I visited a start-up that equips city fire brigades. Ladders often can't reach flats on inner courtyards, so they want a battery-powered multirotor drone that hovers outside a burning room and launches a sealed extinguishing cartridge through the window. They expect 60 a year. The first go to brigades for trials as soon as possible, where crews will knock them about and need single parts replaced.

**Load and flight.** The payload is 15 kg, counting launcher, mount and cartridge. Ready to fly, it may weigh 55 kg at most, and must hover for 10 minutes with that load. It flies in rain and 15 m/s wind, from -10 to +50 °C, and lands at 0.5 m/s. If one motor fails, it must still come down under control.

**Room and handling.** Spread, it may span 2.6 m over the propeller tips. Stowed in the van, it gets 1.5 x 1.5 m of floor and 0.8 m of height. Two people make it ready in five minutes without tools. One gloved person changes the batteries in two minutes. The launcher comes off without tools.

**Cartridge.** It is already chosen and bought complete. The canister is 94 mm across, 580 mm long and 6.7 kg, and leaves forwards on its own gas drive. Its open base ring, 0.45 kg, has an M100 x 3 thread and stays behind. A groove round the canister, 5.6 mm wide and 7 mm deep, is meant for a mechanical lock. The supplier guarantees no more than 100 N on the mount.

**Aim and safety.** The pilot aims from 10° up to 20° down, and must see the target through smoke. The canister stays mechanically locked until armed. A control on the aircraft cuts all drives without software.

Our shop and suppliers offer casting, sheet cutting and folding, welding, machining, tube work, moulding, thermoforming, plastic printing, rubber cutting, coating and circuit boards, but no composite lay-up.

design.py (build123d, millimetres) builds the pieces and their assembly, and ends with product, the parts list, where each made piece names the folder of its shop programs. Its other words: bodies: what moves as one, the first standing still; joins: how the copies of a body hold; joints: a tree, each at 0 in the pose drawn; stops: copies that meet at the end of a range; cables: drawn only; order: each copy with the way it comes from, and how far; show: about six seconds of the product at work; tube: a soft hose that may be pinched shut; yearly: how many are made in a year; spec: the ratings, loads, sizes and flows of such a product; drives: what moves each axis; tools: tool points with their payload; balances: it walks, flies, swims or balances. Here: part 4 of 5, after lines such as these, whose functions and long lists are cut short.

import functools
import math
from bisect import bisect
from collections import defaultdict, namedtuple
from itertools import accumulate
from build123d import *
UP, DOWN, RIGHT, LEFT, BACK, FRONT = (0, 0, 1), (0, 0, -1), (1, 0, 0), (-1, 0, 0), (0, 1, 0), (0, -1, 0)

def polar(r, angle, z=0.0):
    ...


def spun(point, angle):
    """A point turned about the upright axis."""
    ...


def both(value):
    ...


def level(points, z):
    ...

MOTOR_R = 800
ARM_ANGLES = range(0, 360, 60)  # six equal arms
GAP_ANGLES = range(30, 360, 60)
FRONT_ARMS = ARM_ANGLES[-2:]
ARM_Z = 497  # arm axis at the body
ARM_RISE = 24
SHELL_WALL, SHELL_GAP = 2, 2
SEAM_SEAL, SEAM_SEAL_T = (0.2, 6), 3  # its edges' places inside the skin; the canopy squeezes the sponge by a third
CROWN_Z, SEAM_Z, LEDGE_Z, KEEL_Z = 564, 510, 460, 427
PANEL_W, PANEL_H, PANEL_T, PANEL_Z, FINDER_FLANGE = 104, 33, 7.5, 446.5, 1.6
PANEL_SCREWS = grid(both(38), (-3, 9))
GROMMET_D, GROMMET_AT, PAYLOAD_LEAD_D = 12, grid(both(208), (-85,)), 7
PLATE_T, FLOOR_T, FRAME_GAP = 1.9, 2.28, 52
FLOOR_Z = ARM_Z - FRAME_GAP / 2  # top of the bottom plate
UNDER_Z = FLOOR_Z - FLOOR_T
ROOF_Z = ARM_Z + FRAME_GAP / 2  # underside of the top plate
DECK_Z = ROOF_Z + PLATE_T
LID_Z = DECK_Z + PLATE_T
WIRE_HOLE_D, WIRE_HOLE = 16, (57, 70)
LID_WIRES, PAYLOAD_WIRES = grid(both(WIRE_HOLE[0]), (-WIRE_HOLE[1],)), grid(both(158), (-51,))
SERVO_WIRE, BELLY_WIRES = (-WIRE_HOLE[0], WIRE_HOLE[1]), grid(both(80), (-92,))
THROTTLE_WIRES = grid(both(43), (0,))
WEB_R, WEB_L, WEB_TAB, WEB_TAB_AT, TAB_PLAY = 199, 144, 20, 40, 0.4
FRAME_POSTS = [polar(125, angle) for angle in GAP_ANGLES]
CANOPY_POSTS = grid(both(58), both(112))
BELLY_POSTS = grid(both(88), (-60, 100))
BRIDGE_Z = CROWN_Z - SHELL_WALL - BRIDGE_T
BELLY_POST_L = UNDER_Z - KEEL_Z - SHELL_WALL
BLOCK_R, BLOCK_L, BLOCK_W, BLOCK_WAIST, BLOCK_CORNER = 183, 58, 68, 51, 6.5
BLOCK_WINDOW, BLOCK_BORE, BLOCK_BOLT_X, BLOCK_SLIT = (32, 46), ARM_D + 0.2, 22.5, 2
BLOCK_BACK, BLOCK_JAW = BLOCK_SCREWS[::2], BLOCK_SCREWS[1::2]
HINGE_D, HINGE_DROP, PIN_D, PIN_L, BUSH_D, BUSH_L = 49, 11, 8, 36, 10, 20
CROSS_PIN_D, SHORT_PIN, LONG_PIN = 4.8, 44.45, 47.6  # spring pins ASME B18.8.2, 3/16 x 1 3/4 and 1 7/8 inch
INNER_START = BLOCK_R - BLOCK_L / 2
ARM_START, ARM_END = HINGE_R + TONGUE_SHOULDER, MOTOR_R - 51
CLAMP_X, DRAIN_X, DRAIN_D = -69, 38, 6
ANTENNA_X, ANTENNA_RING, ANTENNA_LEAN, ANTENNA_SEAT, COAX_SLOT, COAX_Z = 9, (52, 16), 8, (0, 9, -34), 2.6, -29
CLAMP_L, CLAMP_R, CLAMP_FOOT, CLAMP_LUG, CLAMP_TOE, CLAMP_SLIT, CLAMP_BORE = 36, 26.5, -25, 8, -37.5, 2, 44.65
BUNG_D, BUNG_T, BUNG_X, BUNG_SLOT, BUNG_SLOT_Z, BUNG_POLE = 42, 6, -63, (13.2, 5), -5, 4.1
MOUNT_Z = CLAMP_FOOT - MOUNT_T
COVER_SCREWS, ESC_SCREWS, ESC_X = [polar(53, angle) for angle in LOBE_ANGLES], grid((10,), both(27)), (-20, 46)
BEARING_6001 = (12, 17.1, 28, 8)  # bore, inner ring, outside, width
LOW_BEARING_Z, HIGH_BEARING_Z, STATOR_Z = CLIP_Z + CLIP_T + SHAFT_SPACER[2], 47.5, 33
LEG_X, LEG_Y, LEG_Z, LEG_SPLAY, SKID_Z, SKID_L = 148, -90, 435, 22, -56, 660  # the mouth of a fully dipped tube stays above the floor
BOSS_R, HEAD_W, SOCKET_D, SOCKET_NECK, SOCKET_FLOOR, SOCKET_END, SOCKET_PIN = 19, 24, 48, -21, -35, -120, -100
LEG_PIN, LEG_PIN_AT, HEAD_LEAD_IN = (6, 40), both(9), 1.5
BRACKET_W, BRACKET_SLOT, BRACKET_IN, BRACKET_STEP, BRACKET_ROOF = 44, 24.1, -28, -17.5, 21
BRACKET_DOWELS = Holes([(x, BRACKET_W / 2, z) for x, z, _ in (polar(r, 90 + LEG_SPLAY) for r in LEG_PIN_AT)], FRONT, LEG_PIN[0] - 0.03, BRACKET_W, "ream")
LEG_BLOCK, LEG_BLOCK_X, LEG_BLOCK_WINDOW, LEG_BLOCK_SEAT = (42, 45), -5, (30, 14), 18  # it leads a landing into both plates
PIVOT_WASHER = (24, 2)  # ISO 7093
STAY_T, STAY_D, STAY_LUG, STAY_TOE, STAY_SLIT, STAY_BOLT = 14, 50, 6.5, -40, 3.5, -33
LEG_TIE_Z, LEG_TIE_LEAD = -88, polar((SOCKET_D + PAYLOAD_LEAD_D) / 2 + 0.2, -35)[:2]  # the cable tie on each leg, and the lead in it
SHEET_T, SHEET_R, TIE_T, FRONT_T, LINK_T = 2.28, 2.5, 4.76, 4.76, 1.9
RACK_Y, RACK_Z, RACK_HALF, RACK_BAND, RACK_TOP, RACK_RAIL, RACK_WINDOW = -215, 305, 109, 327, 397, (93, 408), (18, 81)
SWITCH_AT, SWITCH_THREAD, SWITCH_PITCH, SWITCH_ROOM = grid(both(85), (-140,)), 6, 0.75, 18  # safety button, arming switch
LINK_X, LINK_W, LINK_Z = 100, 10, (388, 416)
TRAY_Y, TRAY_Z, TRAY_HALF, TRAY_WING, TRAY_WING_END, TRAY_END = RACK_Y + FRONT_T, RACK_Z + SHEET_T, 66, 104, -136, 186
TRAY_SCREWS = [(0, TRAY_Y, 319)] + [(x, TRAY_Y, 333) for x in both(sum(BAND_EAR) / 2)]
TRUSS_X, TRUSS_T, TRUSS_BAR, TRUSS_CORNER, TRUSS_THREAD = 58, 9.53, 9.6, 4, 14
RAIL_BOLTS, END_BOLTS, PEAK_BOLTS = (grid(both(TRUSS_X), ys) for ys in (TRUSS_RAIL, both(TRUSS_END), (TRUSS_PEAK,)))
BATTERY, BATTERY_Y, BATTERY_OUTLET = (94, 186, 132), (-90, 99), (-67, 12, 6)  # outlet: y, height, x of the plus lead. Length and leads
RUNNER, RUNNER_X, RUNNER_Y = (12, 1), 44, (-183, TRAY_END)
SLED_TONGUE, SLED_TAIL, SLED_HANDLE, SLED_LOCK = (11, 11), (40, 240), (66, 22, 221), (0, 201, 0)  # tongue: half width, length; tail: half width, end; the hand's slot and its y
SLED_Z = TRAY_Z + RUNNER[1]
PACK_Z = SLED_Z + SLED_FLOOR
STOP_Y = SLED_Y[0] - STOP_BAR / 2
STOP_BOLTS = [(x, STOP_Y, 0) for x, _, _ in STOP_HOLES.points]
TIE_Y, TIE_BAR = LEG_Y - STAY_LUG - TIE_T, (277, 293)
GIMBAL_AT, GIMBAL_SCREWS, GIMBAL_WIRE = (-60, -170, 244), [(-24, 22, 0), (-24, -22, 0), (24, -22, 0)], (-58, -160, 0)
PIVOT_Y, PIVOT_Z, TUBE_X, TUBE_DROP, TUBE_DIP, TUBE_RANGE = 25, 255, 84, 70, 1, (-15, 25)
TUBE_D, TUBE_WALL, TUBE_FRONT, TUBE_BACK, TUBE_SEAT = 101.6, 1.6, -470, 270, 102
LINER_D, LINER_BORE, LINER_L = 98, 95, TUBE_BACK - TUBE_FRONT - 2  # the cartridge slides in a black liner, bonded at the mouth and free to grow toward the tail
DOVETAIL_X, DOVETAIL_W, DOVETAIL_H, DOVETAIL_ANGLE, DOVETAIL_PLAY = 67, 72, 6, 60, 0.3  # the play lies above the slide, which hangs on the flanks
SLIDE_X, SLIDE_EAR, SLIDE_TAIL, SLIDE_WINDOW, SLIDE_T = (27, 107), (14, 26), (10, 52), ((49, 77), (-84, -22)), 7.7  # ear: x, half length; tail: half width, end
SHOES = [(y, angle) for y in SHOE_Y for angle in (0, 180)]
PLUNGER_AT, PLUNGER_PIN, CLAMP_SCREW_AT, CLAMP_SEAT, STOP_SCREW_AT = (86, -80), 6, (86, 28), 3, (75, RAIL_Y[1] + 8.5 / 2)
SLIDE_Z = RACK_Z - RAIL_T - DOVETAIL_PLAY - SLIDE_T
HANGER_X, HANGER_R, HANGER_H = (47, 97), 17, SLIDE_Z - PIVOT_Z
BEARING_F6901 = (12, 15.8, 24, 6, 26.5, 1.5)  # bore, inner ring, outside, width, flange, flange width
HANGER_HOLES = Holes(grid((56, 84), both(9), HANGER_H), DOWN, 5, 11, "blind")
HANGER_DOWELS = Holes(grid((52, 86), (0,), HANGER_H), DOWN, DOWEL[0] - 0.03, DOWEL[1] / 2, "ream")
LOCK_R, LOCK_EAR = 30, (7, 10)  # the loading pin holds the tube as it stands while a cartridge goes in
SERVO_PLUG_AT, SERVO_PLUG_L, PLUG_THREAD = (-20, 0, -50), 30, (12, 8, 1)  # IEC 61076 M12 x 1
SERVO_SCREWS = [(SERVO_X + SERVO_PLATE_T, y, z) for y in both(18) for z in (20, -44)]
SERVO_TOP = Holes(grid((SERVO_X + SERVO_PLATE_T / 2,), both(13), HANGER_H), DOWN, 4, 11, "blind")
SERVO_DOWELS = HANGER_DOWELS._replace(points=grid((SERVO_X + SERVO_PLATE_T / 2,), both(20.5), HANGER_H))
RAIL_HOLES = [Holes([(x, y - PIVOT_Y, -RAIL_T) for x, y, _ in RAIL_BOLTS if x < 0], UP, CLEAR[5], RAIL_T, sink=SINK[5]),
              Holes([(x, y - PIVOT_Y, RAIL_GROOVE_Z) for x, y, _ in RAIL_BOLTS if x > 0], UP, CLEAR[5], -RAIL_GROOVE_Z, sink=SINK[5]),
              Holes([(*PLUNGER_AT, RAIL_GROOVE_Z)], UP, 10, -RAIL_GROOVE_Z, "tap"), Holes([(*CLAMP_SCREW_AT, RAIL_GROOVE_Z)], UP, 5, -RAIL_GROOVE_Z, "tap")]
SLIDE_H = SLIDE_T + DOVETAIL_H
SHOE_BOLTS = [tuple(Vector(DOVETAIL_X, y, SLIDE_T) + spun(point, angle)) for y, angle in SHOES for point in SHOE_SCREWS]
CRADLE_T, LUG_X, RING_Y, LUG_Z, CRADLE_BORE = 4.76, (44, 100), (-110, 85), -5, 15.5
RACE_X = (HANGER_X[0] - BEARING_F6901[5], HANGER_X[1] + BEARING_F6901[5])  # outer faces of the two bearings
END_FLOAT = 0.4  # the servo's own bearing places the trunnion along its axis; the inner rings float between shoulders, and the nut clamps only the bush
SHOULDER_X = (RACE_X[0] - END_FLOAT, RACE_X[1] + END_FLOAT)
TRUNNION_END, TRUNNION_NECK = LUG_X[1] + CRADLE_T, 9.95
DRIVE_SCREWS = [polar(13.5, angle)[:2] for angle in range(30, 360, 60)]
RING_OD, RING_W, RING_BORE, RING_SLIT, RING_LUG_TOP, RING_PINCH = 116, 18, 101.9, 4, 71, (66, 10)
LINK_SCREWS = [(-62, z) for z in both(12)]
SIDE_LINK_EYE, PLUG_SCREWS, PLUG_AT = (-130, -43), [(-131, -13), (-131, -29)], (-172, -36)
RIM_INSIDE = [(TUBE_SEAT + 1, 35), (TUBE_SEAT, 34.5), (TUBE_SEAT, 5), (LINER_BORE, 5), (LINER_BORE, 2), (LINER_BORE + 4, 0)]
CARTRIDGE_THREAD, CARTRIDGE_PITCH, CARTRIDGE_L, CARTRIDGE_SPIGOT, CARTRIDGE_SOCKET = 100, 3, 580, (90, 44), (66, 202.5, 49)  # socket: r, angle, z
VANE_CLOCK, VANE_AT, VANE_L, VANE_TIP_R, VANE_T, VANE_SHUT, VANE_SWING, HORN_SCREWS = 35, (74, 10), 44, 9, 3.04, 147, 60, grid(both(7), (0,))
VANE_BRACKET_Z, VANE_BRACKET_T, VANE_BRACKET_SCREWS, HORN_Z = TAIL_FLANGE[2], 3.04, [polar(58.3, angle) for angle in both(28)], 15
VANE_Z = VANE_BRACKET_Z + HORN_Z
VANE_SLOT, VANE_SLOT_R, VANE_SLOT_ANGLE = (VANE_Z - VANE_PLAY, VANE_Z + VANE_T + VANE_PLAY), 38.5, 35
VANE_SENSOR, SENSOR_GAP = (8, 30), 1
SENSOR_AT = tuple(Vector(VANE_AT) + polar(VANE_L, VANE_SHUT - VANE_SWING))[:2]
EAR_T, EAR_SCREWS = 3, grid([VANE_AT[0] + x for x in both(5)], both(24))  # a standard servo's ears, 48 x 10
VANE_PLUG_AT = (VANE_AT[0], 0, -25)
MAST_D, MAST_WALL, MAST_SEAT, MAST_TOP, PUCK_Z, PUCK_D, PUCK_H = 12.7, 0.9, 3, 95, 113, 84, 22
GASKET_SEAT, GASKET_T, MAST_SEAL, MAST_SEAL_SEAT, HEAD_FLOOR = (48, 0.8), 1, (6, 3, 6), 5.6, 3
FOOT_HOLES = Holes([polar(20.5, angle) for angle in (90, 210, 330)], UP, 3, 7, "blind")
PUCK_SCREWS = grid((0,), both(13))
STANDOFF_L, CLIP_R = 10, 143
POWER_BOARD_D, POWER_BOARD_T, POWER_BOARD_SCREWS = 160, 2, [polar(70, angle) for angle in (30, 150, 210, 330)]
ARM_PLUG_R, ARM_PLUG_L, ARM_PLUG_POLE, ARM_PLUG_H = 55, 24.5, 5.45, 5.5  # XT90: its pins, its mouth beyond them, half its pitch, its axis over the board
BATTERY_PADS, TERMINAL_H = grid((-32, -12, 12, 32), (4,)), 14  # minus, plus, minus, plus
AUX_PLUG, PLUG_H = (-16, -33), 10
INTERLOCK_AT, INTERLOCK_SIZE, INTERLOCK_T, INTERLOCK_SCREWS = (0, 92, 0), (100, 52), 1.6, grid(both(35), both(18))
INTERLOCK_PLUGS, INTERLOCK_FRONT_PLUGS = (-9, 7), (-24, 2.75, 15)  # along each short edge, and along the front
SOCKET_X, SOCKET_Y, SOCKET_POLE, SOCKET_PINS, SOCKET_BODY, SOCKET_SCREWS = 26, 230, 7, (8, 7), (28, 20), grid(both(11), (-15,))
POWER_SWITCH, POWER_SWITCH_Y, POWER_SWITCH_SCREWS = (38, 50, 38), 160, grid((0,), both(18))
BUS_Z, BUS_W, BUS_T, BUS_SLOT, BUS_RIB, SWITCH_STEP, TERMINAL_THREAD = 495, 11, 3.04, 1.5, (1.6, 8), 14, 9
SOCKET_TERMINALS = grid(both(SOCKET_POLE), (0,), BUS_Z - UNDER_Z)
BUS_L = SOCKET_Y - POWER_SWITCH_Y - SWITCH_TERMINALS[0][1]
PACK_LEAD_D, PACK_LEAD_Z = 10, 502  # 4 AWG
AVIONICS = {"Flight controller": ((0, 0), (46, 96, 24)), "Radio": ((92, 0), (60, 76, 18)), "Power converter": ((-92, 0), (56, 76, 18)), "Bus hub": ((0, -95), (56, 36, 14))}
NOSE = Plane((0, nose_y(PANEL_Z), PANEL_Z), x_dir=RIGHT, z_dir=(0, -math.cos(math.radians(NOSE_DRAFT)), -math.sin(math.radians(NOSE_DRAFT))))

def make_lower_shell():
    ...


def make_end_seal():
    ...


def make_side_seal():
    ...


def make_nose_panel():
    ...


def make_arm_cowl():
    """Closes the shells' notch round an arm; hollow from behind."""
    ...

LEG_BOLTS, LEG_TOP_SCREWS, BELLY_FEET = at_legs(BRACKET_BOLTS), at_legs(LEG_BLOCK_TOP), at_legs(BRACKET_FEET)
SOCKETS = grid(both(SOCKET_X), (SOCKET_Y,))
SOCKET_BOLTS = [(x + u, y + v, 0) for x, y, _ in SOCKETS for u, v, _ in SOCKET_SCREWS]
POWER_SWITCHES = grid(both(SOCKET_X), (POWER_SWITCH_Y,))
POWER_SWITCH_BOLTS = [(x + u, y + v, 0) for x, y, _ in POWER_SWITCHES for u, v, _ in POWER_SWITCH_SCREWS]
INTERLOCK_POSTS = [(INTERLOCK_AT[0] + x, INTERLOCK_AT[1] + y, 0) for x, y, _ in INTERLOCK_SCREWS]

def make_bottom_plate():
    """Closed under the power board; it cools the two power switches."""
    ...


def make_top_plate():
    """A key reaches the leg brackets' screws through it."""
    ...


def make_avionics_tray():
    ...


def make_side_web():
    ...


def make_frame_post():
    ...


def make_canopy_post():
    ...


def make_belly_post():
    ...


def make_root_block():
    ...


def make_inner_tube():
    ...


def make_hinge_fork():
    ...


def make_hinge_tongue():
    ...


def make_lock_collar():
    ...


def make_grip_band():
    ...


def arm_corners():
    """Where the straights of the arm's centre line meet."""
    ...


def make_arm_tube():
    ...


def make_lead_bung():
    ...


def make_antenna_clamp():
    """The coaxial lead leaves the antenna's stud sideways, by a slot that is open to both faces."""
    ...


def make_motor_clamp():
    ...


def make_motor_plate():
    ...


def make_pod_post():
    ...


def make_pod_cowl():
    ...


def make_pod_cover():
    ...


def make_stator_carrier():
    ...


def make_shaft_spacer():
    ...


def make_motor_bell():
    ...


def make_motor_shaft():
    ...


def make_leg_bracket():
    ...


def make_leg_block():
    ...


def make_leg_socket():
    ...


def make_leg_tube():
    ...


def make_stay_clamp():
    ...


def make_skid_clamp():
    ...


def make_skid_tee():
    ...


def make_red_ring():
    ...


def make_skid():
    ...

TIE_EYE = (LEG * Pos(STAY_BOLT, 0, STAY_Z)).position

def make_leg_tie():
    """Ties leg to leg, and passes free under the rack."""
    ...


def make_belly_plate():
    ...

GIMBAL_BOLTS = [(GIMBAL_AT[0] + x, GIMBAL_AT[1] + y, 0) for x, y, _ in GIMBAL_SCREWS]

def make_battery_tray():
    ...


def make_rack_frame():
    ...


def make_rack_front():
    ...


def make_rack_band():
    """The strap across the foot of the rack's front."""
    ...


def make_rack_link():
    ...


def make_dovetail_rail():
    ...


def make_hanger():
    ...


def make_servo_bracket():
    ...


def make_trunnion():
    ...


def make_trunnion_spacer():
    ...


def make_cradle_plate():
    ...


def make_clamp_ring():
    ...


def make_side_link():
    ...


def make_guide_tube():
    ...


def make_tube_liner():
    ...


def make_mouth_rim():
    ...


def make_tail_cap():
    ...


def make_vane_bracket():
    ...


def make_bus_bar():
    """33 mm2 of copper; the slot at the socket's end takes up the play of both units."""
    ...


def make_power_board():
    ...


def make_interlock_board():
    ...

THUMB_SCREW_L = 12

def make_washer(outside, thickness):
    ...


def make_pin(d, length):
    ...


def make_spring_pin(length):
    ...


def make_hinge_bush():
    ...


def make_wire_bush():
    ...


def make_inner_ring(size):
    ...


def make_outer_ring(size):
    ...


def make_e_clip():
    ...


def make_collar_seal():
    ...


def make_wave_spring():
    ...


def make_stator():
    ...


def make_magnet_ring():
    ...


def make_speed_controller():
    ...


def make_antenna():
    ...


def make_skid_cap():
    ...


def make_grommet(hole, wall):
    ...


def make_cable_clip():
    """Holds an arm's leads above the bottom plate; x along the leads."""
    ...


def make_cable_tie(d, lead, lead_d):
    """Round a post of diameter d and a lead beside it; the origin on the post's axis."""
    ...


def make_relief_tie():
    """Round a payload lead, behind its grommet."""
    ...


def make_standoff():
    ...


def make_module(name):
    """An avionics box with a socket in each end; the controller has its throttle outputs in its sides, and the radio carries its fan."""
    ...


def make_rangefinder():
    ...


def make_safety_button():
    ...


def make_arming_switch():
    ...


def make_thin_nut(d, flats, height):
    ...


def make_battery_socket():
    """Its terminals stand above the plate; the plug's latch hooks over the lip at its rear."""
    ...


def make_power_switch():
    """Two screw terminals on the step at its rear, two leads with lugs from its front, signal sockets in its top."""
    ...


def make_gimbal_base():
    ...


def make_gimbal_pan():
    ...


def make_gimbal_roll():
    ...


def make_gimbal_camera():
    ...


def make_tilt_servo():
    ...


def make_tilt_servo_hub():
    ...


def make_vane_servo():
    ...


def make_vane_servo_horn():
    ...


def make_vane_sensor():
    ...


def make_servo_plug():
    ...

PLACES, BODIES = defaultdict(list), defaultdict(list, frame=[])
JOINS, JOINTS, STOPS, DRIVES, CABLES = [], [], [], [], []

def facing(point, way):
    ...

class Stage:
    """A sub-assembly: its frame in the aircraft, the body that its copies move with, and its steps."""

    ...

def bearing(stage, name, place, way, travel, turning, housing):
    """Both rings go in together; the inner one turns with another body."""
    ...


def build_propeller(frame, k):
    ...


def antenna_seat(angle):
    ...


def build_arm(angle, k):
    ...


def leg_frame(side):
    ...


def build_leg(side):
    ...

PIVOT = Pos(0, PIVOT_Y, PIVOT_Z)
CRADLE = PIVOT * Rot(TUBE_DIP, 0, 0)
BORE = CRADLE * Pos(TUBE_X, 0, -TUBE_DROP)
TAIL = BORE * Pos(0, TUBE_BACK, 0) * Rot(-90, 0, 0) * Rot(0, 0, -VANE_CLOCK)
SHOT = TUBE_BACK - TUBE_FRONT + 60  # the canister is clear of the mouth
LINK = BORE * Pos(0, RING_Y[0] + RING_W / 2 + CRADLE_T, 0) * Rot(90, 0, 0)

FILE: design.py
def build_tube():
    barrel, tail, link = Stage(BORE, "tube"), Stage(TAIL, "tube"), Stage(LINK, "tube")
    guide = barrel.put("Guide tube", Pos(0, TUBE_FRONT, 0) * Rot(0, 0, 90))
    for y, way, travel in zip(RING_Y, (FRONT, BACK), (380, 210)):
        barrel.put("Clamp ring", Pos(0, y, 0), way, travel, clamp=guide)
    barrel.screws("Cap screw M5x20", [(RING_PINCH[0], y, RING_PINCH[1]) for y in RING_Y])
    barrel.put("Tube liner", Pos(0, TUBE_FRONT, 0) * Rot(0, 0, 90), FRONT, LINER_L + 10, glue=guide)
    barrel.put("Mouth rim", facing((0, TUBE_FRONT - RIM_INSIDE[2][1], 0), BACK), FRONT, 40, glue=guide)
    tail.put("Tail cap", travel=25, glue=guide)
    barrel.steps += tail.steps
    tail.steps = []
    plate_top = VANE_BRACKET_Z + VANE_BRACKET_T
    tail.put("Vane bracket", Pos(0, 0, VANE_BRACKET_Z), travel=45)
    tail.screws("Button screw M4x8", level(VANE_BRACKET_SCREWS, plate_top))
    case, horn = tail.copy("Vane servo", Pos(0, 0, VANE_BRACKET_Z)), tail.copy("Vane servo horn", Pos(*VANE_AT, VANE_BRACKET_Z) * Rot(0, 0, VANE_SHUT), "vane")
    tail.step([case, horn], UP, 40)
    tail.screws("Cap screw M3x6", level(EAR_SCREWS, plate_top + EAR_T))
    tail.put("Servo plug", Pos(0, 0, VANE_BRACKET_Z) * facing(VANE_PLUG_AT, DOWN), DOWN, 12)
    tail.put("Vane sensor", Pos(*SENSOR_AT, VANE_Z - SENSOR_GAP), travel=35)
    for z, way in ((plate_top, UP), (VANE_BRACKET_Z, DOWN)):
        tail.put("Sensor nut", facing((*SENSOR_AT, z), way), way, 22)
    DRIVES.append({"joint": "vane", "by": [case, horn], "rated": 0.6, "peak": 2, "speed": 300, "brake": False})
    link.put("Side link", way=DOWN, travel=20)
    link.screws("Button screw M4x16", level(LINK_SCREWS, 0), DOWN)
    link.put("Payload connector", way=DOWN, travel=25)
    link.screws("Cap screw M3x8", level(PLUG_SCREWS, -3), DOWN)
    barrel.steps += tail.steps + link.steps
    return barrel


def load_tube():
    tail, vane = Stage(TAIL, "tube"), Stage(TAIL * Pos(*VANE_AT, VANE_Z) * Rot(0, 0, VANE_SHUT), "vane")
    base, canister = tail.copy("Cartridge base", Location()), tail.copy("Cartridge", Location(), "canister")
    tail.step([base, canister], UP, CARTRIDGE_L + 20)
    vane.put("Safety vane", way=polar(1, VANE_SLOT_ANGLE - VANE_SHUT), travel=60)
    vane.screws("Cap screw M3x6", level(HORN_SCREWS, VANE_T))
    vane.joint("vane", "hinge", "tube", (0, 0, 0), DOWN, range=[0, VANE_SWING])
    tail.joint("canister", "slide", "tube", (0, 0, 0), DOWN, range=[0, SHOT], after={"vane": VANE_SWING}, comes_out=True, holds_by=[base, canister])
    STOPS.append({"joint": "canister", "at": 0, "between": [canister, base]})
    return tail.steps + vane.steps


def build_tube_mount():
    mount, hanger, cradle = Stage(PIVOT), Stage(PIVOT), Stage(CRADLE, "tube")
    bracket = mount.put("Servo bracket")
    case, hub = mount.copy("Tilt servo", Location()), cradle.copy("Tilt servo hub", Location())
    mount.step([case, hub], LEFT, 30)
    mount.screws("Button screw M4x16", SERVO_SCREWS, RIGHT)
    mount.put("Servo plug", facing(SERVO_PLUG_AT, DOWN), DOWN, 12)
    side_plate = lambda x: Plane.YZ.offset(x).location
    cradle.put("Trunnion", way=RIGHT, travel=10)
    plate = cradle.put("Cradle plate", side_plate(LUG_X[0] - CRADLE_T), RIGHT, 85)
    cradle.screws("Countersunk screw M4x16", [(LUG_X[0], y, z) for y, z in DRIVE_SCREWS], RIGHT)
    housing = hanger.put("Hanger")
    bearing(hanger, "Trunnion bearing", facing((RACE_X[0], 0, 0), RIGHT), LEFT, 12, "tube", housing)
    hanger.put("Trunnion spacer", facing((RACE_X[0] + BEARING_F6901[3] + END_FLOAT / 2, 0, 0), RIGHT), RIGHT, 55, "tube")
    bearing(hanger, "Trunnion bearing", facing((RACE_X[1], 0, 0), LEFT), RIGHT, 12, "tube", housing)
    cradle.take(hanger, "hanger", RIGHT, 80)
    cradle.take(build_tube(), "barrel", DOWN, 80)
    cradle.put("Trunnion bush", facing((SHOULDER_X[1], 0, 0), RIGHT), RIGHT, 25)
    cradle.put("Cradle plate", side_plate(LUG_X[1]), RIGHT, 25)
    for x, way in ((LUG_X[0] - CRADLE_T, LEFT), (TRUNNION_END, RIGHT)):
        cradle.screws("Cap screw M5x14", [(x, y, LUG_Z) for y in RING_Y], way)
    cradle.put("Thick washer M8", facing((TRUNNION_END, 0, 0), RIGHT), RIGHT, 20)
    cradle.screws("Lock nut M8", [(TRUNNION_END + 4, 0, 0)], RIGHT)
    cradle.put("Loading pin", facing((TRUNNION_END, -LOCK_R, 0), RIGHT), RIGHT, 12)
    mount.steps += cradle.steps
    for row, holder in ((HANGER_DOWELS, housing), (SERVO_DOWELS, bracket)):
        for point in level(row.points, HANGER_H - row.depth):
            mount.put("Dowel", Pos(point), travel=15, press=holder)
    slide, top = mount.put("Dovetail slide", Pos(0, 0, HANGER_H), travel=20), HANGER_H + SLIDE_H
    mount.screws("Countersunk screw M5x22", level(HANGER_HOLES.points, top))
    mount.screws("Countersunk screw M4x16", level(SERVO_TOP.points, HANGER_H + SLIDE_T))
    mount.many("Slide shoe", [Pos(DOVETAIL_X, y, HANGER_H + SLIDE_T) * Rot(0, 0, angle) for y, angle in SHOES], travel=20)
    mount.screws("Countersunk screw M4x12", level(SHOE_BOLTS, top))
    mount.screws("Cap screw M5x14", [(*STOP_SCREW_AT, top)])
    mount.joint("tube", "hinge", "frame", (TUBE_X, 0, 0), RIGHT, range=[end - TUBE_DIP for end in TUBE_RANGE])
    STOPS.extend({"joint": "tube", "at": end - TUBE_DIP, "between": [plate, slide]} for end in TUBE_RANGE)
    DRIVES.append({"joint": "tube", "by": [case, hub], "rated": 40, "peak": 70, "speed": 20, "brake": True})
    return mount

def build_gimbal():
    gimbal = Stage(Pos(GIMBAL_AT))
    parts = [gimbal.copy(piece, Location(), body) for piece, body in (("Gimbal base", "frame"), ("Gimbal pan arm", "camera pan"), ("Gimbal roll yoke", "camera roll"), ("Gimbal camera", "camera tilt"))]
    gimbal.step(parts, DOWN, 30)
    axes = (("camera pan", "frame", UP, [-150, 150], 0.2), ("camera roll", "camera pan", BACK, [-40, 40], 0.15), ("camera tilt", "camera roll", LEFT, [-110, 60], 0.1))
    for k, (name, on, axis, travel, torque) in enumerate(axes):
        gimbal.joint(name, "hinge", on, (0, 0, 0), axis, range=travel)
        DRIVES.append({"joint": name, "by": parts[k:k + 2], "rated": torque, "peak": 2 * torque, "speed": 180, "brake": False})
    return gimbal.steps


def build_top_deck():
    deck = Stage()
    plate = deck.put("Top plate", Pos(0, 0, ROOF_Z))
    for point in level(PAYLOAD_WIRES, ROOF_Z):
        deck.put("Plate grommet", Pos(point), DOWN, 12, snap=plate)
    deck.many("Canopy post", [Pos(p) for p in level(CANOPY_POSTS, DECK_Z)])
    deck.screws("Button screw M4x10", level(CANOPY_POSTS, ROOF_Z), DOWN)
    return deck


def build_avionics():
    deck = Stage()
    tray = deck.put("Avionics tray", Pos(0, 0, DECK_Z))
    for point in level(LID_WIRES + THROTTLE_WIRES, DECK_Z):
        deck.put("Plate grommet", Pos(point), DOWN, 12, snap=tray)
    deck.many("Standoff", [Pos(p) for p in level(INTERLOCK_POSTS, LID_Z)])
    deck.screws("Button screw M3x6", level(INTERLOCK_POSTS, DECK_Z), DOWN)
    deck.put("Interlock board", Pos(*INTERLOCK_AT[:2], LID_Z + STANDOFF_L))
    deck.screws("Button screw M3x6", level(INTERLOCK_POSTS, LID_Z + STANDOFF_L + INTERLOCK_T))
    for name, (at, _) in AVIONICS.items():
        deck.put(name, Pos(*at, LID_Z), glue=tray)
    return deck


def build_belly():
    belly, nose = Stage(), Stage(NOSE.location)
    shell = belly.put("Lower shell")
    nose.put("Nose panel", travel=15)
    nose.put("Rangefinder", Pos(0, 0, -SHELL_WALL), DOWN, 40)
    nose.screws("Tapping screw 2.9x9.5", level(PANEL_SCREWS, -SHELL_WALL - FINDER_FLANGE), DOWN)
    belly.steps += nose.steps
    for point in level(GROMMET_AT, LEDGE_Z):
        belly.put("Shell grommet", Pos(point), DOWN, 12, snap=shell)
    for piece, flips in (("End seal", (0,)), ("Side seal", (0, 180))):
        for flip in flips:
            for angle in (0, 180):
                belly.put(piece, Pos(0, 0, SEAM_Z + (SEAM_SEAL_T - SHELL_GAP) / 2) * Rot(flip, 0, angle), travel=20, glue=shell)
    return belly


def build_tray():
    rack = Stage()
    tray = rack.put("Battery tray")
    for x in both(RUNNER_X):
        rack.put("Runner", Pos(x, 0, TRAY_Z), glue=tray)
    rack.put("Sled pad", Pos(*SLED_LOCK[:2], TRAY_Z), glue=tray)
    return rack


def build_sled():
    packs = Stage()
    sled = packs.put("Battery sled", Pos(0, 0, SLED_Z))
    for y in BATTERY_Y:
        pack = packs.put("Battery", Pos(0, y, PACK_Z))
        packs.steps.append({"put": [strap := packs.copy("Battery strap", Pos(0, y, PACK_Z))], "in_place": "threaded"})
        JOINS.extend([[strap, pack, "tie"], [strap, sled, "tie"]])  # drawn tight and closed by hook and loop
    return packs


def build_canopy():
    lid, mast = Stage(), Stage(Pos(0, 0, CROWN_Z))
    lid.put("Canopy")
    lid.put("Mast bridge", Pos(0, 0, BRIDGE_Z), DOWN)
    mast.put("Mast gasket")
    foot = mast.put("Mast foot")
    mast.screws("Button screw M3x10", level(FOOT_HOLES.points, BRIDGE_Z - CROWN_Z), DOWN)
    pole = mast.put("Mast", Pos(0, 0, MAST_SEAT) * Rot(0, -90, 0), glue=foot)
    head = mast.put("Mast head", Pos(0, 0, MAST_TOP), glue=pole)
    mast.put("Mast seal", Pos(0, 0, MAST_TOP + HEAD_FLOOR - MAST_SEAL[2]), travel=25, press=head)
    mast.put("Satellite receiver", Pos(0, 0, PUCK_Z))
    mast.screws("Button screw M3x8", level(PUCK_SCREWS, PUCK_Z - 2.5), DOWN)
    lid.steps += mast.steps
    return lid


def build_aircraft():
    main = Stage()
    # Centre frame
    floor = main.put("Bottom plate", Pos(0, 0, UNDER_Z))
    main.put("Shell grommet", Pos(*SERVO_WIRE, UNDER_Z + (FLOOR_T - SHELL_WALL) / 2), DOWN, 12, snap=floor)
    for point in level(BELLY_WIRES, UNDER_Z + (FLOOR_T - PLATE_T) / 2):
        main.put("Plate grommet", Pos(point), DOWN, 12, snap=floor)
    main.many("Frame post", [Pos(p) for p in level(FRAME_POSTS, FLOOR_Z)])
    main.screws("Button screw M4x10", level(FRAME_POSTS, UNDER_Z), DOWN)
    main.many("Belly post", [Pos(p) for p in level(BELLY_POSTS, UNDER_Z - BELLY_POST_L)], DOWN)
    main.screws("Button screw M4x10", level(BELLY_POSTS, FLOOR_Z))
    main.many("Standoff", [Pos(p) for p in level(POWER_BOARD_SCREWS, FLOOR_Z)])
    main.screws("Button screw M3x6", level(POWER_BOARD_SCREWS, UNDER_Z), DOWN)
    main.many("Rack frame", [Pos(0, 0, TRAY_Z) * Plane.YZ.offset(x - TRUSS_T / 2).location for x in both(TRUSS_X)], DOWN)
    main.screws("Button screw M5x12", level(PEAK_BOLTS + END_BOLTS, FLOOR_Z))
    at_pivots = lambda z: [Pos(s * LEG_X, LEG_Y, z) * Rot(0, 0, turned) for s, turned in ((1, 0), (-1, 180))]
    brackets = main.many("Leg bracket", at_pivots(LEG_Z), DOWN)
    main.many("Leg block", at_pivots(FLOOR_Z))
    main.many("Cap screw M5x30", [Pos(p) for p in level(LEG_BOLTS, FLOOR_Z + LEG_BLOCK_SEAT)], travel=70)
    main.many("Battery socket", [Pos(p) for p in level(SOCKETS, UNDER_Z)], DOWN)
    main.screws("Button screw M3x6", level(SOCKET_BOLTS, FLOOR_Z))
    main.many("Power switch", [Pos(p) for p in level(POWER_SWITCHES, FLOOR_Z)])
    main.screws("Button screw M3x6", level(POWER_SWITCH_BOLTS, UNDER_Z), DOWN)
    for angle in ARM_ANGLES:
        main.put("Cable clip", Pos(polar(CLIP_R, angle, FLOOR_Z)) * Rot(0, 0, angle), glue=floor)
    # Arms, webs and top plate
    hubs = []
    for k, angle in enumerate(ARM_ANGLES, 1):
        arm, hub = build_arm(angle, k)
        main.take(arm, f"whole arm {k}", UP, 130)
        hubs.append(hub)
    back_screws, pinch_screws = ([spun((BLOCK_R + x, y, 0), angle) for angle in ARM_ANGLES for x, y, _ in row] for row in (BLOCK_BACK, BLOCK_JAW))
    root_bolts = [polar(BLOCK_R + BLOCK_BOLT_X, angle) for angle in ARM_ANGLES]
    main.screws("Button screw M4x10", level(back_screws + pinch_screws, UNDER_Z), DOWN)
    main.many("Side web", [Rot(0, 0, angle) * Pos(0, 0, ARM_Z) * Plane.YZ.offset(WEB_R - PLATE_T / 2).location for angle in GAP_ANGLES])
    terminals = [(x + u, y, BUS_Z) for x, y, _ in SOCKETS for u, _, _ in SOCKET_TERMINALS]
    main.many("Bus bar", [Pos(p) for p in terminals], BACK, 75)
    main.screws("Button screw M5x10", [(x, y - back, z + BUS_T) for x, y, z in terminals for back in (0, BUS_L)])
    main.take(build_top_deck(), "top deck", UP, 70)
    main.screws("Button screw M4x10", level(back_screws, DECK_Z))
    main.screws("Button screw M5x10", level(LEG_TOP_SCREWS, DECK_Z))
    main.screws("Cap screw M4x55", level(root_bolts, DECK_Z))  # a pin that clocks the tube and keeps it in, drawn only snug
    main.screws("Cap screw M4x40", level(pinch_screws, DECK_Z))
    main.put("Power board", Pos(0, 0, FLOOR_Z + STANDOFF_L), travel=70)
    main.screws("Button screw M3x6", level(POWER_BOARD_SCREWS, FLOOR_Z + STANDOFF_L + POWER_BOARD_T))
    main.take(build_avionics(), "avionics", UP, 50)
    main.screws("Button screw M4x12", level(FRAME_POSTS, LID_Z))
    # Belly and rack
    main.take(build_belly(), "belly", DOWN, 200)
    plate = Stage()
    plate.put("Belly plate")
    for piece, point in zip(("Safety button", "Arming switch"), level(SWITCH_AT, KEEL_Z - SHEET_T)):
        plate.put(piece, facing(point, DOWN), UP, 25)
        plate.put("Switch nut", facing(point, DOWN), DOWN, 18)
    main.take(plate, "belly plate", DOWN, 150)
    main.screws("Button screw M4x12", level(BELLY_POSTS, KEEL_Z - SHEET_T), DOWN)
    main.screws("Cap screw M4x10", level(BELLY_FEET, KEEL_Z - SHEET_T), DOWN)
    main.take(build_tray(), "tray", DOWN, 60)
    main.screws("Button screw M5x12", level(END_BOLTS, RACK_Z), DOWN)
    main.put("Dovetail rail", Pos(0, PIVOT_Y, RACK_Z), DOWN)
    for row, screw_size in zip(RAIL_HOLES, ("M5x25", "M5x20")):
        main.screws("Countersunk screw " + screw_size, [(x, y + PIVOT_Y, z + RACK_Z) for x, y, z in row.points], DOWN)
    main.put("Rack front", Plane.XZ.offset(-TRAY_Y).location, FRONT)
    main.put("Rack band", Plane.XZ.offset(-RACK_Y).location, FRONT)
    main.screws("Button screw M4x16", [(x, RACK_Y - LINK_T, z) for x, _, z in TRAY_SCREWS], FRONT)
    main.screws("Lock nut M4", [(x, TRAY_Y + SHEET_T, z) for x, _, z in TRAY_SCREWS], BACK)
    main.put("Battery stop", Pos(0, STOP_Y, TRAY_Z), travel=30)
    main.screws("Button screw M4x12", level(STOP_BOLTS, RACK_Z), DOWN)
    main.many("Rack link", [Pos(x, RACK_Y, sum(LINK_Z) / 2) * Plane.XZ.location for x in both(LINK_X)], FRONT)
    for z, behind, screw_size in zip(LINK_Z, (FRONT_T, SHEET_T), ("M4x14", "M4x12")):
        main.screws("Button screw " + screw_size, [(x, RACK_Y - LINK_T, z) for x in both(LINK_X)], FRONT)
        main.screws("Lock nut M4", [(x, RACK_Y + behind, z) for x in both(LINK_X)], BACK)
    for point in [*level(GROMMET_AT, LEDGE_Z + SHELL_WALL + 1.8), (*SERVO_WIRE, UNDER_Z + (FLOOR_T + SHELL_WALL) / 2 + 1.8)]:
        main.steps.append({"put": [main.copy("Relief tie", Pos(point))], "in_place": "tied"})
    # Landing gear
    pivots, eyes = [(x, LEG_Y, LEG_Z) for x in both(LEG_X)], [(x, LEG_Y, TIE_EYE.Z) for x in both(TIE_EYE.X)]
    along = lambda points, y: [(x, y, z) for x, _, z in points]
    for side in (1, -1):
        main.take(build_leg(side), f"leg {side}", polar(side, 0, -1 / math.tan(math.radians(LEG_SPLAY))), 60)
    for place, bracket in zip(at_pivots(LEG_Z), brackets):
        for x, _, z in BRACKET_DOWELS.points:
            main.put("Leg pin", place * facing((x, -LEG_PIN[1] / 2, z), BACK), FRONT, 45, press=bracket)
    for fastener, way in (("Button screw M8x60", FRONT), ("Lock nut M8", BACK)):
        main.many("Large washer M8", [facing(p, way) for p in along(pivots, LEG_Y + way[1] * BRACKET_W / 2)], way, 20)
        main.screws(fastener, along(pivots, LEG_Y + way[1] * (BRACKET_W / 2 + PIVOT_WASHER[1])), way)
    main.put("Leg tie", Plane.XZ.offset(-TIE_Y - TIE_T).location, FRONT, 150)
    main.screws("Cap screw M5x25", along(eyes, TIE_Y), FRONT)
    main.screws("Lock nut M5", along(eyes, LEG_Y + STAY_LUG), BACK)
    for k, side in enumerate((1, -1), 1):
        main.steps.append({"put": [tie := main.copy("Leg cable tie", leg_frame(side) * Pos(0, 0, LEG_TIE_Z))], "in_place": "tied"})
        JOINS.append([tie, f"Leg socket-{k}", "tie"])
    # Camera, tube, canopy, batteries and propellers
    main.steps += build_gimbal()
    main.screws("Button screw M3x6", level(GIMBAL_BOLTS, TRAY_Z))
    main.take(build_tube_mount(), "tube mount", BACK, 850)
    main.put("Index plunger", Pos(0, PIVOT_Y, RACK_Z) * Pos(PLUNGER_AT), travel=20)
    main.screws("Thumb screw", [(CLAMP_SCREW_AT[0], PIVOT_Y + CLAMP_SCREW_AT[1], SLIDE_Z + SLIDE_H - CLAMP_SEAT + THUMB_SCREW_L)])
    main.take(build_canopy(), "canopy", UP, 80)
    main.screws("Button screw M4x12", level(CANOPY_POSTS, CROWN_Z))
    main.take(build_sled(), "sled", BACK, 520)
    main.screws("Thumb screw", level([SLED_LOCK], RACK_Z), DOWN)
    for k, point in enumerate(level(SOCKETS, UNDER_Z), 1):
        main.put("Battery plug", Pos(point), DOWN, 20, snap=f"Battery socket-{k}")
    for k, hub in enumerate(hubs, 1):
        main.steps += build_propeller(hub, k)
    return main.steps + load_tube()


ORDER = build_aircraft()


# ================================================================ Cables
# Supply rails
#   45.6 V, 204 A in hover at 53 kg, 400 A peak: two packs in parallel, each by its own 250 A fuse, a 4 AWG pair, a keyed and latched 300 A plug, two bus bars and a 300 A power switch to the power board
#     A switch is off until the safety button is in. It precharges, and reports its pack's current and voltage to the flight controller
#   5 V 3 A and 12 V 2 A, twice: from the pack's side of each power switch, so that either pack keeps the avionics alive
#     5 V: flight controller, and through it the satellite receiver and, by the bus hub, the rangefinder
#     12 V: radio with its fan
#   45.6 V, an 80 A fuse and a keyed XT90 plug for each arm: 66 A at full thrust
#   45.6 V, a 10 A ceramic fuse that breaks 10 kA DC, where a short draws 3 kA at most: power board to the converter, which feeds only the payload, with 6 A at the most
#     12 V 3 A: bus hub, and through it the gimbal's three motors and encoders
#     24 V 8 A: interlock board, with a 5 A fuse for the tilt servo, and a 3 A fuse for the vane's servo and sensor and the cartridge's release
# Drives and inputs
#   rotors 1 to 6: a speed controller under each motor (80 A; a 10 AWG pair from the power board; its own PWM lead from the flight controller; three phase leads; sensorless, no brake)
#   tube: servo with its own driver, which also lifts its brake, and output encoder; 24 V and its command from the interlock board, by a lead with an M12 plug
#   vane: servo on the interlock board, by a lead with an M12 plug; it stays powered when disarmed, and shuts
#   release: in series the arming switch, a relay that needs the flight controller's ARM and CONFIRM together, and a relay that the vane's sensor closes.
#     ARM and CONFIRM are logic outputs, in a lead and plug of their own that carry no supply; each lights an optocoupler on the board
#     The last relay shorts the release while the vane is shut. The controller reads the sensor and both relays' contacts back, and gives no ARM if one is stuck
#     Release and sensor come by the payload connector. No two sockets of the interlock board take the same plug
#   cameras: an Ethernet lead from the gimbal to the radio's video input; power and commands by the bus hub
#   safety button: one pole to each power switch. Out, it cuts all drives with no help from the controller; so does the radio's kill channel, by its own lead to each switch
#   antennas: a coaxial lead from the radio along each front arm

RED_LEAD, BLACK_LEAD, SIGNAL_LEAD = "#c01818 plastic", "black rubber", "grey plastic"
BOARD_TOP = FLOOR_Z + STANDOFF_L + POWER_BOARD_T
PORT_Z = LID_Z + 7  # the sockets of the avionics
INTERLOCK_PORT_Z, PLUG_SET_IN = LID_Z + STANDOFF_L + INTERLOCK_T + 2.5, 2
SLACK = [(232, -12), (255, -12), (262, 12), (288, 12), (295, -12), (318, -12)]  # r and z of the wave that pays out 34 mm or more when an arm folds
LEAD_DROP_X = -41  # in the pod, where an arm's leads turn down to the speed controller
AIRFRAME, BARREL = Stage(), Stage(BORE, "tube")


def cable(d, finish, *runs, radius=None):
    """A lead along runs of (stage, corners), each corner rounded as far as its neighbours leave room."""
    bodies, corners = zip(*[(stage.body, Vector(stage.point(point))) for stage, points in runs for point in points])
    legs = [b - a for a, b in zip(corners, corners[1:])]
    ways = [leg.normalized() for leg in legs]
    turns = [math.radians(a.get_angle(b)) for a, b in zip(ways, ways[1:])]
    want = [0, *(max(d, (radius or 4 * d) * math.tan(angle / 2)) for angle in turns), 0]
    room = [min(1, leg.length / (a + b + 1e-9)) for leg, a, b in zip(legs, want, want[1:])]
    stops = [(bodies[0], corners[0], ways[0])]
    for k, angle in enumerate(turns, 1):
        before, after, reach = ways[k - 1], ways[k], want[k] * min(room[k - 1:k + 1])
        middle = corners[k] + (after - before).normalized() * reach * math.tan(angle / 4) if angle > 0.9 else None
        stops += [(bodies[k], point, way) for point, way in ((corners[k] - before * reach, before), (middle, before + after), (corners[k] + after * reach, after)) if point is not None]
    stops.append((bodies[-1], corners[-1], ways[-1]))
    stops = [stop for stop, following in zip(stops, stops[1:] + [None]) if not following or (following[1] - stop[1]).length > 0.5]
    CABLES.append({"d": d, "finish": finish, "through": [[body, [round(v, 3) for v in point], [round(v, 5) for v in way.normalized()]] for body, point, way in stops]})


def mirrored(side, points):
    return [(side * x, y, z) for x, y, z in points]


def port(module, end, x):
    """A socket in the front (-1) or rear (1) end of an avionics box."""
    (x0, y0), (_, length, _) = AVIONICS[module]
    return (x0 + x, y0 + end * length / 2, PORT_Z)


def interlock_port(side, k):
    return (side * (INTERLOCK_SIZE[0] / 2 - PLUG_SET_IN), INTERLOCK_AT[1] + INTERLOCK_PLUGS[k], INTERLOCK_PORT_Z)


def wire_arm(angle, k):
    axis = Rot(0, 0, angle) * Pos(0, 0, ARM_Z)
    root, arm, pod = Stage(axis), Stage(axis, f"arm {k}"), Stage(axis * Pos(MOTOR_R, 0, ARM_RISE), f"arm {k}")
    board, esc = BOARD_TOP - ARM_Z, MOUNT_Z - 7

    def to_hinge(wide, y, z):
        """Past the cross bolt, through the wave of slack, over the cross pins and through the hinge."""
        wave = [(SLACK[0][0] - 10, z), *SLACK, (SLACK[-1][0] + 10, z)]
        return [(root, [*((r, wide, h) for r, h in wave), (385, y, z)]), (arm, [(ARM_START + 30, y, z + 0.5)])]

    def to_controller(y, z):
        """Along the arm's bends, through the bung and down behind the motor."""
        bends = [(ARM_START + x, y, h + above) for (x, _, h), above in zip(arm_corners()[1:3], (z, BUNG_SLOT_Z))]
        return [(arm, bends), (pod, [(LEAD_DROP_X, y, BUNG_SLOT_Z), (LEAD_DROP_X, y, esc), (ESC_X[0], y, esc)])]

    mouth = ARM_PLUG_R + ARM_PLUG_L
    for side, finish in ((-1, RED_LEAD), (1, BLACK_LEAD)):
        y, z = side * ARM_PLUG_POLE, board + ARM_PLUG_H
        cable(5, finish, (root, [(mouth, y, z), (mouth + 18, y, z), (mouth + 44, side * 8, 5.3)]), *to_hinge(side * 8, side * 2.7, 5.3), *to_controller(side * BUNG_POLE, 3))
    side, row = math.copysign(1, polar(1, angle)[0]), round(math.sin(math.radians(angle)))
    hole, socket = (side * THROTTLE_WIRES[1][0], 3.2 * row), (side * AVIONICS["Flight controller"][1][0] / 2, 9 * row, PORT_Z)
    cable(3, SIGNAL_LEAD, (AIRFRAME, [socket, (*hole, PORT_Z), (*hole, ARM_Z + 16)]), (root, [(100, -3.8, 16), (128, -3.8, 10)]), *to_hinge(-3.8, -1.7, 10), *to_controller(0, 9))
    for y in (10, 14, 18):
        cable(3.5, BLACK_LEAD, (pod, [(ESC_X[1], y, esc), (58.5, y, esc), (58.5, y, -11.5), (33, y, -11.5), (33, y, CLAMP_FOOT + STATOR_Z - 4)]))
    if angle in FRONT_ARMS:
        socket, hole = port("Radio", -1, 10 if k % 2 else -10), (WIRE_HOLE[0] + (-2 if k % 2 else 2), -WIRE_HOLE[1] - 3)
        drain, outward = ARM_START + DRAIN_X, -1 if angle > 270 else 1
        cable(2, BLACK_LEAD, (AIRFRAME, [socket, (socket[0], hole[1] - 16 * (k % 2), PORT_Z), (*hole, PORT_Z), (*hole, ROOF_Z - 5)]), (root, [(INNER_START - 45, 3.8, 21), (INNER_START - 20, 3.8, 10)]),
              *to_hinge(3.8, 1.7, 10), (arm, [(drain + 14, 9, 10), (drain + 14, 9, -8), (drain, 0, -12), (drain, 0, COAX_Z - 1)]),
              (Stage(axis * antenna_seat(angle), f"arm {k}"), [(outward * x, ANTENNA_SEAT[1], COAX_Z) for x in (13, 3)]))


def wire_batteries():
    """Pack to plug, and switch to board: minus runs on the left of plus all the way, in both."""
    low, entry = PACK_Z + BATTERY[2] + 6.7, UNDER_Z - 14.5
    for (centre, _, _), y, pads in zip(SOCKETS, BATTERY_Y, (BATTERY_PADS[:2], BATTERY_PADS[2:])):
        for pole, finish, (pad_x, pad_y, _) in zip((-1, 1), (BLACK_LEAD, RED_LEAD), pads):
            x, outlet, start = centre + pole * SOCKET_POLE, y + BATTERY_OUTLET[0], pole * BATTERY_OUTLET[2]
            cable(PACK_LEAD_D, finish, (AIRFRAME, [(start, outlet, low), (start, outlet + 20, low), (x, outlet + 110, entry), (x, SOCKET_Y - 11, entry)]), radius=80)
            cable(PACK_LEAD_D, finish, (AIRFRAME, level([(x, POWER_SWITCH_Y - POWER_SWITCH[1] / 2), (x, 100), (pad_x, 40), (pad_x, pad_y)], PACK_LEAD_Z)))


def wire_deck():
    def link(d, *corners, finish=SIGNAL_LEAD):
        cable(d, finish, (AIRFRAME, corners))

    def loop(start, end, y):
        link(3, start, (start[0], y, PORT_Z), (end[0], y, PORT_Z), end)

    def to_interlock(k):
        return (INTERLOCK_FRONT_PLUGS[k], INTERLOCK_AT[1] - INTERLOCK_SIZE[1] / 2 + PLUG_SET_IN, INTERLOCK_PORT_Z)

    def to_hub(x, y, socket):
        """Up through the front windows of both plates."""
        end = port("Bus hub", -1, socket)
        return (x, y, 461), (x, y, PORT_Z), (end[0], end[1] - 12, PORT_Z), end

    supply, hole = port("Power converter", -1, 0), LID_WIRES[0][:2]
    link(4, (*AUX_PLUG, BOARD_TOP + PLUG_H), (*AUX_PLUG, 506), (*hole, 506), (*hole, PORT_Z), (supply[0], hole[1], PORT_Z), supply, finish=RED_LEAD)
    link(3, port("Flight controller", -1, -10), port("Bus hub", 1, -10))
    loop(port("Power converter", -1, 16), port("Bus hub", 1, -18), -54)
    loop(port("Radio", 1, -16), port("Flight controller", 1, 13), 59)
    start, end = port("Power converter", 1, 16), to_interlock(0)
    link(4, start, (start[0], 52, PORT_Z), (end[0], 52, end[2]), end, finish=RED_LEAD)
    for k, socket in ((1, 1), (2, 8)):
        start, end = port("Flight controller", 1, socket), to_interlock(k)
        link(3, start, (start[0], 52, PORT_Z), (end[0], 63, end[2]), end)
    top, button = FLOOR_Z + POWER_SWITCH[2], level(SWITCH_AT, KEEL_Z - SHEET_T + 16)[0]
    for side, socket, (y, radio) in zip((-1, 1), (-12, -5), ((164, 14), (156, 6))):
        end = port("Flight controller", 1, socket)
        link(3, (side * 20, 153, top), (side * 20, 153, LID_Z + 5.7), (socket, 140, LID_Z + 5.7), (socket, 60, LID_Z + 5.7), end)
        end = port("Radio", 1, radio)
        link(3, (side * 32, y, top), (side * 32, y, PORT_Z), (70, y, PORT_Z), (end[0], y - 36, PORT_Z), end)
        start, hole, y = (button[0] + 2 * side, *button[1:]), (BELLY_WIRES[0][0] + 2 * side, BELLY_WIRES[0][1] - 2 * side), -102 - 4 * side
        link(3, start, (*start[:2], 454), (*hole, 454), (*hole, 481), (side * 11, y, 481), (side * 11, y, ROOF_Z - 3), (side * 11, 160, ROOF_Z - 3), (side * 11, 160, top))
    service_loop = [(0, -45, 553), (-13, -90, 552), (-13, -135, 548), (13, -135, 546), (13, -108, 544), (0, -88, 544), (0, -74, 544), (0, -60, PORT_Z)]  # the canopy lifts a hand's height
    link(3, (0, 0, CROWN_Z + PUCK_Z), (0, 0, 553), *service_loop, port("Flight controller", -1, 0))
    link(3, *(tuple(NOSE.from_local_coords((0, 3, -SHELL_WALL - depth))) for depth in (24, 50)), *to_hub(24, -174, 14))
    (x, y, _), video = GIMBAL_WIRE, port("Radio", -1, 0)
    link(4, (x, y - 2.3, RACK_Z), (x, y - 2.3, 461), *to_hub(-28, -172, -16), finish=BLACK_LEAD)
    link(4, (x, y + 2.3, RACK_Z), (x, y + 2.3, 461), (-36, y + 2.3, 461), (-36, y + 2.3, 541), (60, -140, 541), (video[0], -108, 541), (video[0], -60, PORT_Z), video, finish=BLACK_LEAD)
    switch, end = level(SWITCH_AT, KEEL_Z - SHEET_T + 16)[1], interlock_port(1, 0)
    hole, lid = BELLY_WIRES[1][:2], (LID_WIRES[1][0], LID_WIRES[1][1] + 3)
    link(3, switch, (*switch[:2], 454), (*hole, 454), (*hole, 508), (*lid, 508), (*lid, 545), (55, 48, 545), (76, 62, 545), (76, *end[1:]), end)


def wire_payload():
    def to_grommet(side):
        """From the interlock board down through the top plate, out through a side web and the shell's ledge."""
        end, hole, ledge = interlock_port(1, 1), PAYLOAD_WIRES[1][:2], GROMMET_AT[1][:2]
        return mirrored(side, [end, (100, *end[1:]), (150, end[1], 548), (*hole, 548), (*hole, 498), (*ledge, 498), (*ledge, 435)])

    plug, tail, leg = Stage(LINK * Pos(*PLUG_AT, -2), "tube"), Stage(TAIL, "tube"), Stage(leg_frame(-1))
    cable(PAYLOAD_LEAD_D, BLACK_LEAD, (AIRFRAME, to_grommet(-1) + [(-212, -78, 412)]), (leg, [(*LEG_TIE_LEAD, LEG_TIE_Z + z) for z in (26, -18)]),
          (AIRFRAME, [(-194, -46, 310), (-146, -50, 284)]), (plug, [(-62, 50, 0), (-40, 0, 0), (0, 0, 0)]), radius=70)
    reach, angle, z = CARTRIDGE_SOCKET
    cable(PAYLOAD_LEAD_D, BLACK_LEAD, (plug, [(22, 22, 2), (22, 52, 2)]), (BARREL, [(-100, -86, 52), (-78, -45, -4), (-76, 120, 0)]),
          (tail, [polar(reach + 30, angle, z - 70), polar(reach + 30, angle, z), polar(reach, angle, z)]), radius=40)
    over_tube = [(x, 236 - angle / 8, z) for angle in range(20, 180, 35) for x, z, _ in [polar(58, angle)]]
    cable(3, BLACK_LEAD, (tail, [(*SENSOR_AT, VANE_Z - SENSOR_GAP - VANE_SENSOR[1] - z) for z in (0, 18)]),
          (BARREL, [*over_tube, (-74, 150, 8), (-78, -42, 4), (-100, -79, 56)]), (plug, [(22, 52, -4), (22, 22, -4)]), radius=30)
    socket = VANE_BRACKET_Z + VANE_PLUG_AT[2] - SERVO_PLUG_L
    cable(PAYLOAD_LEAD_D, BLACK_LEAD, (AIRFRAME, to_grommet(1) + [(220, -96, 412)]), (Stage(leg_frame(1)), [(*LEG_TIE_LEAD, LEG_TIE_Z + z) for z in (26, -18)]),
          (AIRFRAME, [(204, -134, 318), (166, -130, 296), (166, -110, 252), (132, -56, 268), (160, -5, 262), (160, 40, 255)]),
          (tail, [(VANE_AT[0] + 14, 0, -160), (VANE_AT[0], 0, socket - 40), (VANE_AT[0], 0, socket)]), radius=70)
    start, hole, (x, y, z) = interlock_port(-1, 0), SERVO_WIRE, (PIVOT * Pos(SERVO_PLUG_AT) * Pos(0, 0, -SERVO_PLUG_L)).position
    cable(PAYLOAD_LEAD_D, BLACK_LEAD, (AIRFRAME, [start, (-142, *start[1:]), (-142, 86, 498), (*hole, 498), (*hole, FLOOR_Z + 1), (*hole, 395), (-128, 48, 300), (-142, 35, 195), (-100, 28, 148), (x, y, z - 30), (x, y, z)]), radius=45)


for number, direction in enumerate(ARM_ANGLES, 1):
    wire_arm(direction, number)
wire_batteries()
wire_deck()
wire_payload()


def copies(piece, shape):
    return [place * shape for place in PLACES[piece]]


if __name__ == "__main__":
    assembly = Compound(children=[
        *copies("Bottom plate", make_bottom_plate()),  # Bottom plate
        *copies("Plate grommet", make_grommet(WIRE_HOLE_D, PLATE_T)),  # Plate grommet
        *copies("Frame post", make_frame_post()),  # Frame post
        *copies("Belly post", make_belly_post()),  # Belly post
        *copies("Rack frame", make_rack_frame()),  # Rack frame
        *copies("Leg bracket", make_leg_bracket()),  # Leg bracket
        *copies("Leg block", make_leg_block()),  # Leg block
        *copies("Battery socket", make_battery_socket()),  # Battery socket
        *copies("Power switch", make_power_switch()),  # Power switch
        *copies("Standoff", make_standoff()),  # Standoff
        *copies("Cable clip", make_cable_clip()),  # Cable clip
        *copies("Hinge tongue", make_hinge_tongue()),  # Hinge tongue
        *copies("Hinge bush", make_hinge_bush()),  # Hinge bush
        *copies("Wire bush", make_wire_bush()),  # Wire bush
        *copies("Arm tube", make_arm_tube()),  # Arm tube
        *copies("Short spring pin", make_spring_pin(SHORT_PIN)),  # Short spring pin
        *copies("Hinge fork", make_hinge_fork()),  # Hinge fork
        *copies("Collar seal", make_collar_seal()),  # Collar seal
        *copies("Inner tube", make_inner_tube()),  # Inner tube

        *copies("Hinge pin", make_pin(PIN_D, PIN_L)),  # Hinge pin
        *copies("Lock collar", make_lock_collar()),  # Lock collar
        *copies("Grip band", make_grip_band()),  # Grip band
        *copies("Arm cowl", make_arm_cowl()),  # Arm cowl
        *copies("Root block", make_root_block()),  # Root block
        *copies("Lead bung", make_lead_bung()),  # Lead bung
        *copies("Motor clamp", make_motor_clamp()),  # Motor clamp
        *copies("Motor plate", make_motor_plate()),  # Motor plate
        *copies("Pod post", make_pod_post()),  # Pod post
        *copies("Stator carrier", make_stator_carrier()),  # Stator carrier
        *copies("Motor bearing outer ring", make_outer_ring(BEARING_6001)),  # Motor bearing outer ring
        *copies("Motor bearing inner ring", make_inner_ring(BEARING_6001)),  # Motor bearing inner ring
        *copies("Stator", make_stator()),  # Stator
        *copies("Motor bell", make_motor_bell()),  # Motor bell
        *copies("Motor shaft", make_motor_shaft()),  # Motor shaft
        *copies("Magnet ring", make_magnet_ring()),  # Magnet ring
        *copies("Wave spring", make_wave_spring()),  # Wave spring
        *copies("Shaft spacer", make_shaft_spacer()),  # Shaft spacer
        *copies("E-clip", make_e_clip()),  # E-clip
        *copies("Speed controller", make_speed_controller()),  # Speed controller
        *copies("Pod cover", make_pod_cover()),  # Pod cover
        *copies("Pod cowl", make_pod_cowl()),  # Pod cowl
        *copies("Antenna clamp", make_antenna_clamp()),  # Antenna clamp
        *copies("Antenna", make_antenna()),  # Antenna
        *copies("Side web", make_side_web()),  # Side web
        *copies("Bus bar", make_bus_bar()),  # Bus bar
        *copies("Top plate", make_top_plate()),  # Top plate
        *copies("Canopy post", make_canopy_post()),  # Canopy post
        *copies("Power board", make_power_board()),  # Power board
        *copies("Avionics tray", make_avionics_tray()),  # Avionics tray
        *copies("Interlock board", make_interlock_board()),  # Interlock board
        *copies("Flight controller", make_module("Flight controller")),  # Flight controller
        *copies("Radio", make_module("Radio")),  # Radio
        *copies("Power converter", make_module("Power converter")),  # Power converter
        *copies("Bus hub", make_module("Bus hub")),  # Bus hub
        *copies("Lower shell", make_lower_shell()),  # Lower shell
        *copies("Nose panel", make_nose_panel()),  # Nose panel
        *copies("Rangefinder", make_rangefinder()),  # Rangefinder
        *copies("Shell grommet", make_grommet(GROMMET_D, SHELL_WALL)),  # Shell grommet
        *copies("End seal", make_end_seal()),  # End seal
        *copies("Side seal", make_side_seal()),  # Side seal
        *copies("Belly plate", make_belly_plate()),  # Belly plate
        *copies("Safety button", make_safety_button()),  # Safety button
        *copies("Switch nut", make_thin_nut(SWITCH_THREAD, 10, 3.2)),  # Switch nut
        *copies("Arming switch", make_arming_switch()),  # Arming switch
        *copies("Battery tray", make_battery_tray()),  # Battery tray
        *copies("Dovetail rail", make_dovetail_rail()),  # Dovetail rail
        *copies("Rack front", make_rack_front()),  # Rack front
        *copies("Rack band", make_rack_band()),  # Rack band
        *copies("Rack link", make_rack_link()),  # Rack link
        *copies("Relief tie", make_relief_tie()),  # Relief tie
        *copies("Leg socket", make_leg_socket()),  # Leg socket
        *copies("Leg tube", make_leg_tube()),  # Leg tube
        *copies("Long spring pin", make_spring_pin(LONG_PIN)),  # Long spring pin
        *copies("Stay clamp", make_stay_clamp()),  # Stay clamp
        *copies("Red ring", make_red_ring()),  # Red ring
        *copies("Skid clamp", make_skid_clamp()),  # Skid clamp
        *copies("Skid tee", make_skid_tee()),  # Skid tee
        *copies("Skid", make_skid()),  # Skid
        *copies("Skid cap", make_skid_cap()),  # Skid cap
        *copies("Leg pin", make_pin(*LEG_PIN)),  # Leg pin
        *copies("Large washer M8", make_washer(*PIVOT_WASHER)),  # Large washer M8
        *copies("Leg tie", make_leg_tie()),  # Leg tie
        *copies("Leg cable tie", make_cable_tie(SOCKET_D, LEG_TIE_LEAD, PAYLOAD_LEAD_D)),  # Leg cable tie
        *copies("Gimbal base", make_gimbal_base()),  # Gimbal base
        *copies("Gimbal pan arm", make_gimbal_pan()),  # Gimbal pan arm
        *copies("Gimbal roll yoke", make_gimbal_roll()),  # Gimbal roll yoke
        *copies("Gimbal camera", make_gimbal_camera()),  # Gimbal camera
        *copies("Servo bracket", make_servo_bracket()),  # Servo bracket
        *copies("Tilt servo", make_tilt_servo()),  # Tilt servo
        *copies("Tilt servo hub", make_tilt_servo_hub()),  # Tilt servo hub
        *copies("Servo plug", make_servo_plug()),  # Servo plug
        *copies("Trunnion", make_trunnion()),  # Trunnion
        *copies("Cradle plate", make_cradle_plate()),  # Cradle plate
        *copies("Hanger", make_hanger()),  # Hanger
        *copies("Trunnion bearing outer ring", make_outer_ring(BEARING_F6901)),  # Trunnion bearing outer ring
        *copies("Trunnion bearing inner ring", make_inner_ring(BEARING_F6901)),  # Trunnion bearing inner ring
        *copies("Trunnion spacer", make_trunnion_spacer()),  # Trunnion spacer
        *copies("Guide tube", make_guide_tube()),  # Guide tube
        *copies("Clamp ring", make_clamp_ring()),  # Clamp ring
        *copies("Tube liner", make_tube_liner()),  # Tube liner
        *copies("Mouth rim", make_mouth_rim()),  # Mouth rim
        *copies("Tail cap", make_tail_cap()),  # Tail cap
        *copies("Vane bracket", make_vane_bracket()),  # Vane bracket
        *copies("Vane servo", make_vane_servo()),  # Vane servo
        *copies("Vane servo horn", make_vane_servo_horn()),  # Vane servo horn
        *copies("Vane sensor", make_vane_sensor()),  # Vane sensor
        *copies("Sensor nut", make_thin_nut(VANE_SENSOR[0], 13, 4)),  # Sensor nut
        *copies("Side link", make_side_link()),  # Side link
